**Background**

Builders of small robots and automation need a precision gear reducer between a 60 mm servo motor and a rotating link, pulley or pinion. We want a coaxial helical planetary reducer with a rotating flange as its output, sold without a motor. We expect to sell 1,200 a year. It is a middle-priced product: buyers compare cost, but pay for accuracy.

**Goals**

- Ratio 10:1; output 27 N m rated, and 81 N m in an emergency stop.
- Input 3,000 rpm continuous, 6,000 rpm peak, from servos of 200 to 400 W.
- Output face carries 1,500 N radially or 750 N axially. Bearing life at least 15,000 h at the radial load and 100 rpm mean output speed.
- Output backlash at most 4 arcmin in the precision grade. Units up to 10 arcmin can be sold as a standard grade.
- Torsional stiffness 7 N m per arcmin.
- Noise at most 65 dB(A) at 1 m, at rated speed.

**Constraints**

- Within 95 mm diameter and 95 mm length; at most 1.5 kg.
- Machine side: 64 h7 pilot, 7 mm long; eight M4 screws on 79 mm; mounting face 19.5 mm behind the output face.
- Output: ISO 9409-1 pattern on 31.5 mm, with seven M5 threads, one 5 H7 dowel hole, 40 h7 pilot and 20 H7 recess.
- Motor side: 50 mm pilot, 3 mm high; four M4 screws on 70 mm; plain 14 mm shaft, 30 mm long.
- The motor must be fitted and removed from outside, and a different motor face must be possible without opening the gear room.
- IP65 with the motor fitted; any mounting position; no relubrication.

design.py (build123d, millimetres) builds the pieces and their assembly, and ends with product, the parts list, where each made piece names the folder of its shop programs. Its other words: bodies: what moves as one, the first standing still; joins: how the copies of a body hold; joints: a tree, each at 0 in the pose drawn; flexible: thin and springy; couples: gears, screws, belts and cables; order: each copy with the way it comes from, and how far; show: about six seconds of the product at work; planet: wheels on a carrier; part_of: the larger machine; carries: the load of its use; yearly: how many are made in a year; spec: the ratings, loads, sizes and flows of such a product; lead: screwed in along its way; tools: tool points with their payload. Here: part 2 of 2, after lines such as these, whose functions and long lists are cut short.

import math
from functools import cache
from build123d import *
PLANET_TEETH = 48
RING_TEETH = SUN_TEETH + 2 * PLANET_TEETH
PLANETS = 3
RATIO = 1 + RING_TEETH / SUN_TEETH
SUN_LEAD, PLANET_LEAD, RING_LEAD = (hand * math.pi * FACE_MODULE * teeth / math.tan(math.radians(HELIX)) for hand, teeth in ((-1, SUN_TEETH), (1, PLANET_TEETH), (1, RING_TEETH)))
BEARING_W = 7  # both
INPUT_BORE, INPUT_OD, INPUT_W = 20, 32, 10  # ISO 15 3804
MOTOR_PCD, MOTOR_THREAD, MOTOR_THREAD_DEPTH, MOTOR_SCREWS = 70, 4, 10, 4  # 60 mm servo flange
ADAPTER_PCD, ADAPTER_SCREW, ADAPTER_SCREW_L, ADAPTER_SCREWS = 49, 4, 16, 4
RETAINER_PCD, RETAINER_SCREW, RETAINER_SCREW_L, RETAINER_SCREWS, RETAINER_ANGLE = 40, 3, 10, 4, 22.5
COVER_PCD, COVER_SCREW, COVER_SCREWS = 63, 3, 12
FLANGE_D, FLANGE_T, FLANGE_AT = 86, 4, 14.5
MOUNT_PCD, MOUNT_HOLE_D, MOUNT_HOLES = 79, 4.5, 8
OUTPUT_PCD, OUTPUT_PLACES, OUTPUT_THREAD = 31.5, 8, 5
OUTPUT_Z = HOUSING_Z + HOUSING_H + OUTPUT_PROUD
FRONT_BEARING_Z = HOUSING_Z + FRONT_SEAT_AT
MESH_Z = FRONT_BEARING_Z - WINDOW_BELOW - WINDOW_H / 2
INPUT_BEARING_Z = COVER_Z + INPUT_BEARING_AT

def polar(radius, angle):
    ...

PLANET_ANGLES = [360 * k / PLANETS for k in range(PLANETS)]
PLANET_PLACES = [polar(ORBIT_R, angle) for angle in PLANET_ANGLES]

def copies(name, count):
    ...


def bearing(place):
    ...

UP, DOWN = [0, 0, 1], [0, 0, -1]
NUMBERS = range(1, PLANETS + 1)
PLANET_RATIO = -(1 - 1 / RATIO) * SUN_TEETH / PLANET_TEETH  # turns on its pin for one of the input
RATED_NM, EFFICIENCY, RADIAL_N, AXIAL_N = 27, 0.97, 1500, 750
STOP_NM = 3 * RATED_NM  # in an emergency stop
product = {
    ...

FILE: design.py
    "joins": [
        *[[f"Planet pin-{n}", "Carrier-1", "press"] for n in NUMBERS],
        *[[f"Planet pin-{n}", f"Planet sleeve-{n}", "press"] for n in NUMBERS],
        ["Front inner ring-1", "Carrier-1", "press"],
        ["Rear inner ring-1", "Carrier-1", "press"],
        ["Front outer ring-1", "Housing-1", "press"],
        ["Rear outer ring-1", "Rear seat-1", "press"],
        ["Rear seat-1", "Housing-1", "press"],
        ["Rear seat-1", "Rear cover-1", "press"],
        ["Sun-1", "Input hub-1", "press"],
        ["Clamp pin-1", "Clamp ring-1", "press"],
        ["Input inner ring-1", "Input hub-1", "press"],
        ["Input outer ring-1", "Rear cover-1", "press"],
        ["Clamp ring-1", "Input hub-1", "clamp"],
        ["Output seal-1", "Housing-1", "press"],
        ["Input seal-1", "Rear cover-1", "press"],
        ["Dowel-1", "Housing-1", "press"],
        ["Dowel-2", "Rear cover-1", "press"],
        ["Access plug-1", "Motor adapter-1", "press"],
    ],
    "joints": [
        {"name": "input", "type": "hinge", "on": "frame", "moves": "input", "at": [0, 0, INPUT_BEARING_Z + INPUT_W / 2], "axis": UP},
        {"name": "output", "type": "hinge", "on": "frame", "moves": "carrier", "at": [0, 0, FRONT_BEARING_Z + BEARING_W / 2], "axis": UP},
        *[{"name": f"planet {n}", "type": "hinge", "on": "carrier", "moves": f"planet {n}", "at": [x, y, MESH_Z], "axis": UP} for n, (x, y) in zip(NUMBERS, PLANET_PLACES)],
    ],
    "couples": [
        *[{"follows": f"planet {n}", "drive": "input", "ratio": PLANET_RATIO, "between": [f"Planet-{n}", "Sun-1"], "planet": True} for n in NUMBERS],
        {"follows": "output", "drive": "planet 1", "ratio": -PLANET_TEETH / RING_TEETH, "between": ["Housing-1", "Planet-1"], "planet": True},
    ],
    "tools": [{"on": "Carrier-1", "at": [0, 0, OUTPUT_Z], "payload_kg": AXIAL_N / 10}],
    "carries": [{"on": ["Carrier-1"], "newtons": AXIAL_N}],
    "order": [
        # Built with grease on a flat nest, from which it is slid into the window
        *[{"group": f"planet set {n}", "steps": [
            {"put": [f"Planet sleeve-{n}"]},
            {"put": [f"Thrust washer-{n}"], "from": UP, "travel": 20},
            {"put": [f"Needle cage-{n}"], "from": UP, "travel": 20},
            {"put": [f"Planet-{n}"], "from": UP, "travel": 20},
            {"put": [f"Thrust washer-{n + PLANETS}"], "from": UP, "travel": 5}]} for n in NUMBERS],
        {"group": "output stage", "steps": [
            {"put": ["Carrier-1"]},
            {"put": bearing("Front"), "from": DOWN, "travel": 40},
            *[{"put": [f"@planet set {n}"], "from": [*polar(1, angle), 0], "travel": 30} for n, angle in zip(NUMBERS, PLANET_ANGLES)],
            {"put": copies("Planet pin", PLANETS), "from": DOWN, "travel": 35}]},
        {"group": "input cartridge", "steps": [
            {"put": ["Input hub-1"]},
            {"put": ["Sun-1"], "from": UP, "travel": 12},
            {"put": bearing("Input"), "from": UP, "travel": 45},
            {"put": ["Hub nut-1"], "from": UP, "travel": 35}]},  # 10 N m, with the hub held by its slit
        {"group": "clamp", "steps": [
            {"put": ["Clamp ring-1"]},
            {"put": ["Clamp screw-1"], "from": [-1, 0, 0], "travel": 30}]},
        {"group": "input stage", "steps": [
            {"put": ["Rear cover-1"]},
            {"put": ["Dowel-2"], "from": DOWN, "travel": 10},
            {"put": ["Input seal-1"], "from": UP, "travel": 30},
            {"put": ["@input cartridge"], "from": UP, "travel": 45},  # by a sleeve on its outer ring
            {"put": ["Retainer-1"], "from": UP, "travel": 35},
            {"put": copies("Retainer screw", RETAINER_SCREWS), "from": UP, "travel": 25},  # 1 N m
            {"put": ["@clamp"], "from": DOWN, "travel": 15},  # over a blade that lines both slits up
            {"put": ["Clamp pin-1"], "from": [0, 1, 0], "travel": 12}]},
        {"group": "seat", "steps": [
            {"put": ["Rear seat-1"]},
            {"put": ["O-ring-1"], "from": DOWN, "travel": 10},
            {"put": ["O-ring-2"], "from": UP, "travel": 10}]},
        {"put": ["Housing-1"]},
        {"put": ["@seat"], "from": DOWN, "travel": 15},
        {"put": ["@output stage"], "from": UP, "travel": 50, "lead": RING_LEAD, "at": [0, 0, MESH_Z]},
        {"put": ["Bearing shim-1"], "from": DOWN, "travel": 20},  # its grade is the gauged step from the seat's shoulder to the carrier's
        {"put": bearing("Rear"), "from": DOWN, "travel": 20},  # by a sleeve on both rings
        {"put": ["Locknut-1"], "from": DOWN, "travel": 10},  # 40 N m
        {"put": ["Set screw-1", "Set screw tip-1"], "from": [1, 0, 0], "travel": 25},
        {"put": ["Dowel-1"], "from": DOWN, "travel": 15},
        {"put": ["@input stage"], "from": DOWN, "travel": 30},  # the sun turns in its bearing as it slides into mesh
        {"put": copies("Cover screw", COVER_SCREWS), "from": DOWN, "travel": 35},
        {"put": ["Output seal-1"], "from": UP, "travel": 15},  # over a sleeve, by a drift that stops on the rim
        {"put": ["Motor adapter-1"], "from": DOWN, "travel": 20},  # on a thin coat of non-hardening sealing compound, as the motor later
        {"put": copies("Adapter screw", ADAPTER_SCREWS), "from": DOWN, "travel": 30},
        {"put": ["Access plug-1"], "from": [-1, 0, 0], "travel": 10},
    ],
    "show": [
        {"move": {"input": 360 * RATIO}, "seconds": 4, "steady": True},
        {"move": {"input": 270 * RATIO}, "seconds": 1},
        {"move": {"input": 360 * RATIO}, "seconds": 1},
    ],
    "spec": {
        "size": [FLANGE_D, FLANGE_D, OUTPUT_Z],
        "grams": 1300,
        "ip": 65,  # the gear room; the motor closes the room round the clamp
        "mates": [["Housing-1", f"PCD {MOUNT_PCD}"], ["Carrier-1", f"PCD {OUTPUT_PCD}"], ["Motor adapter-1", f"PCD {MOTOR_PCD}"]],
        # Its motor is not part of it: rated is the input torque that the rated output takes
        "work": [{"drive": "input", "by": "motor", "out": "output", "travel": 360 / RATIO, "newtons": 1000 * RATED_NM, "rated": round(1000 * RATED_NM / RATIO / EFFICIENCY, -2)}],
        "loads": [{"joint": "output", "newton_metres": RATED_NM}, {"joint": "output", "newton_metres": STOP_NM},
                  {"on": "Carrier-1", "newtons": RADIAL_N, "way": [1, 0, 0], "at": [0, 0, OUTPUT_Z]}],
    },
}
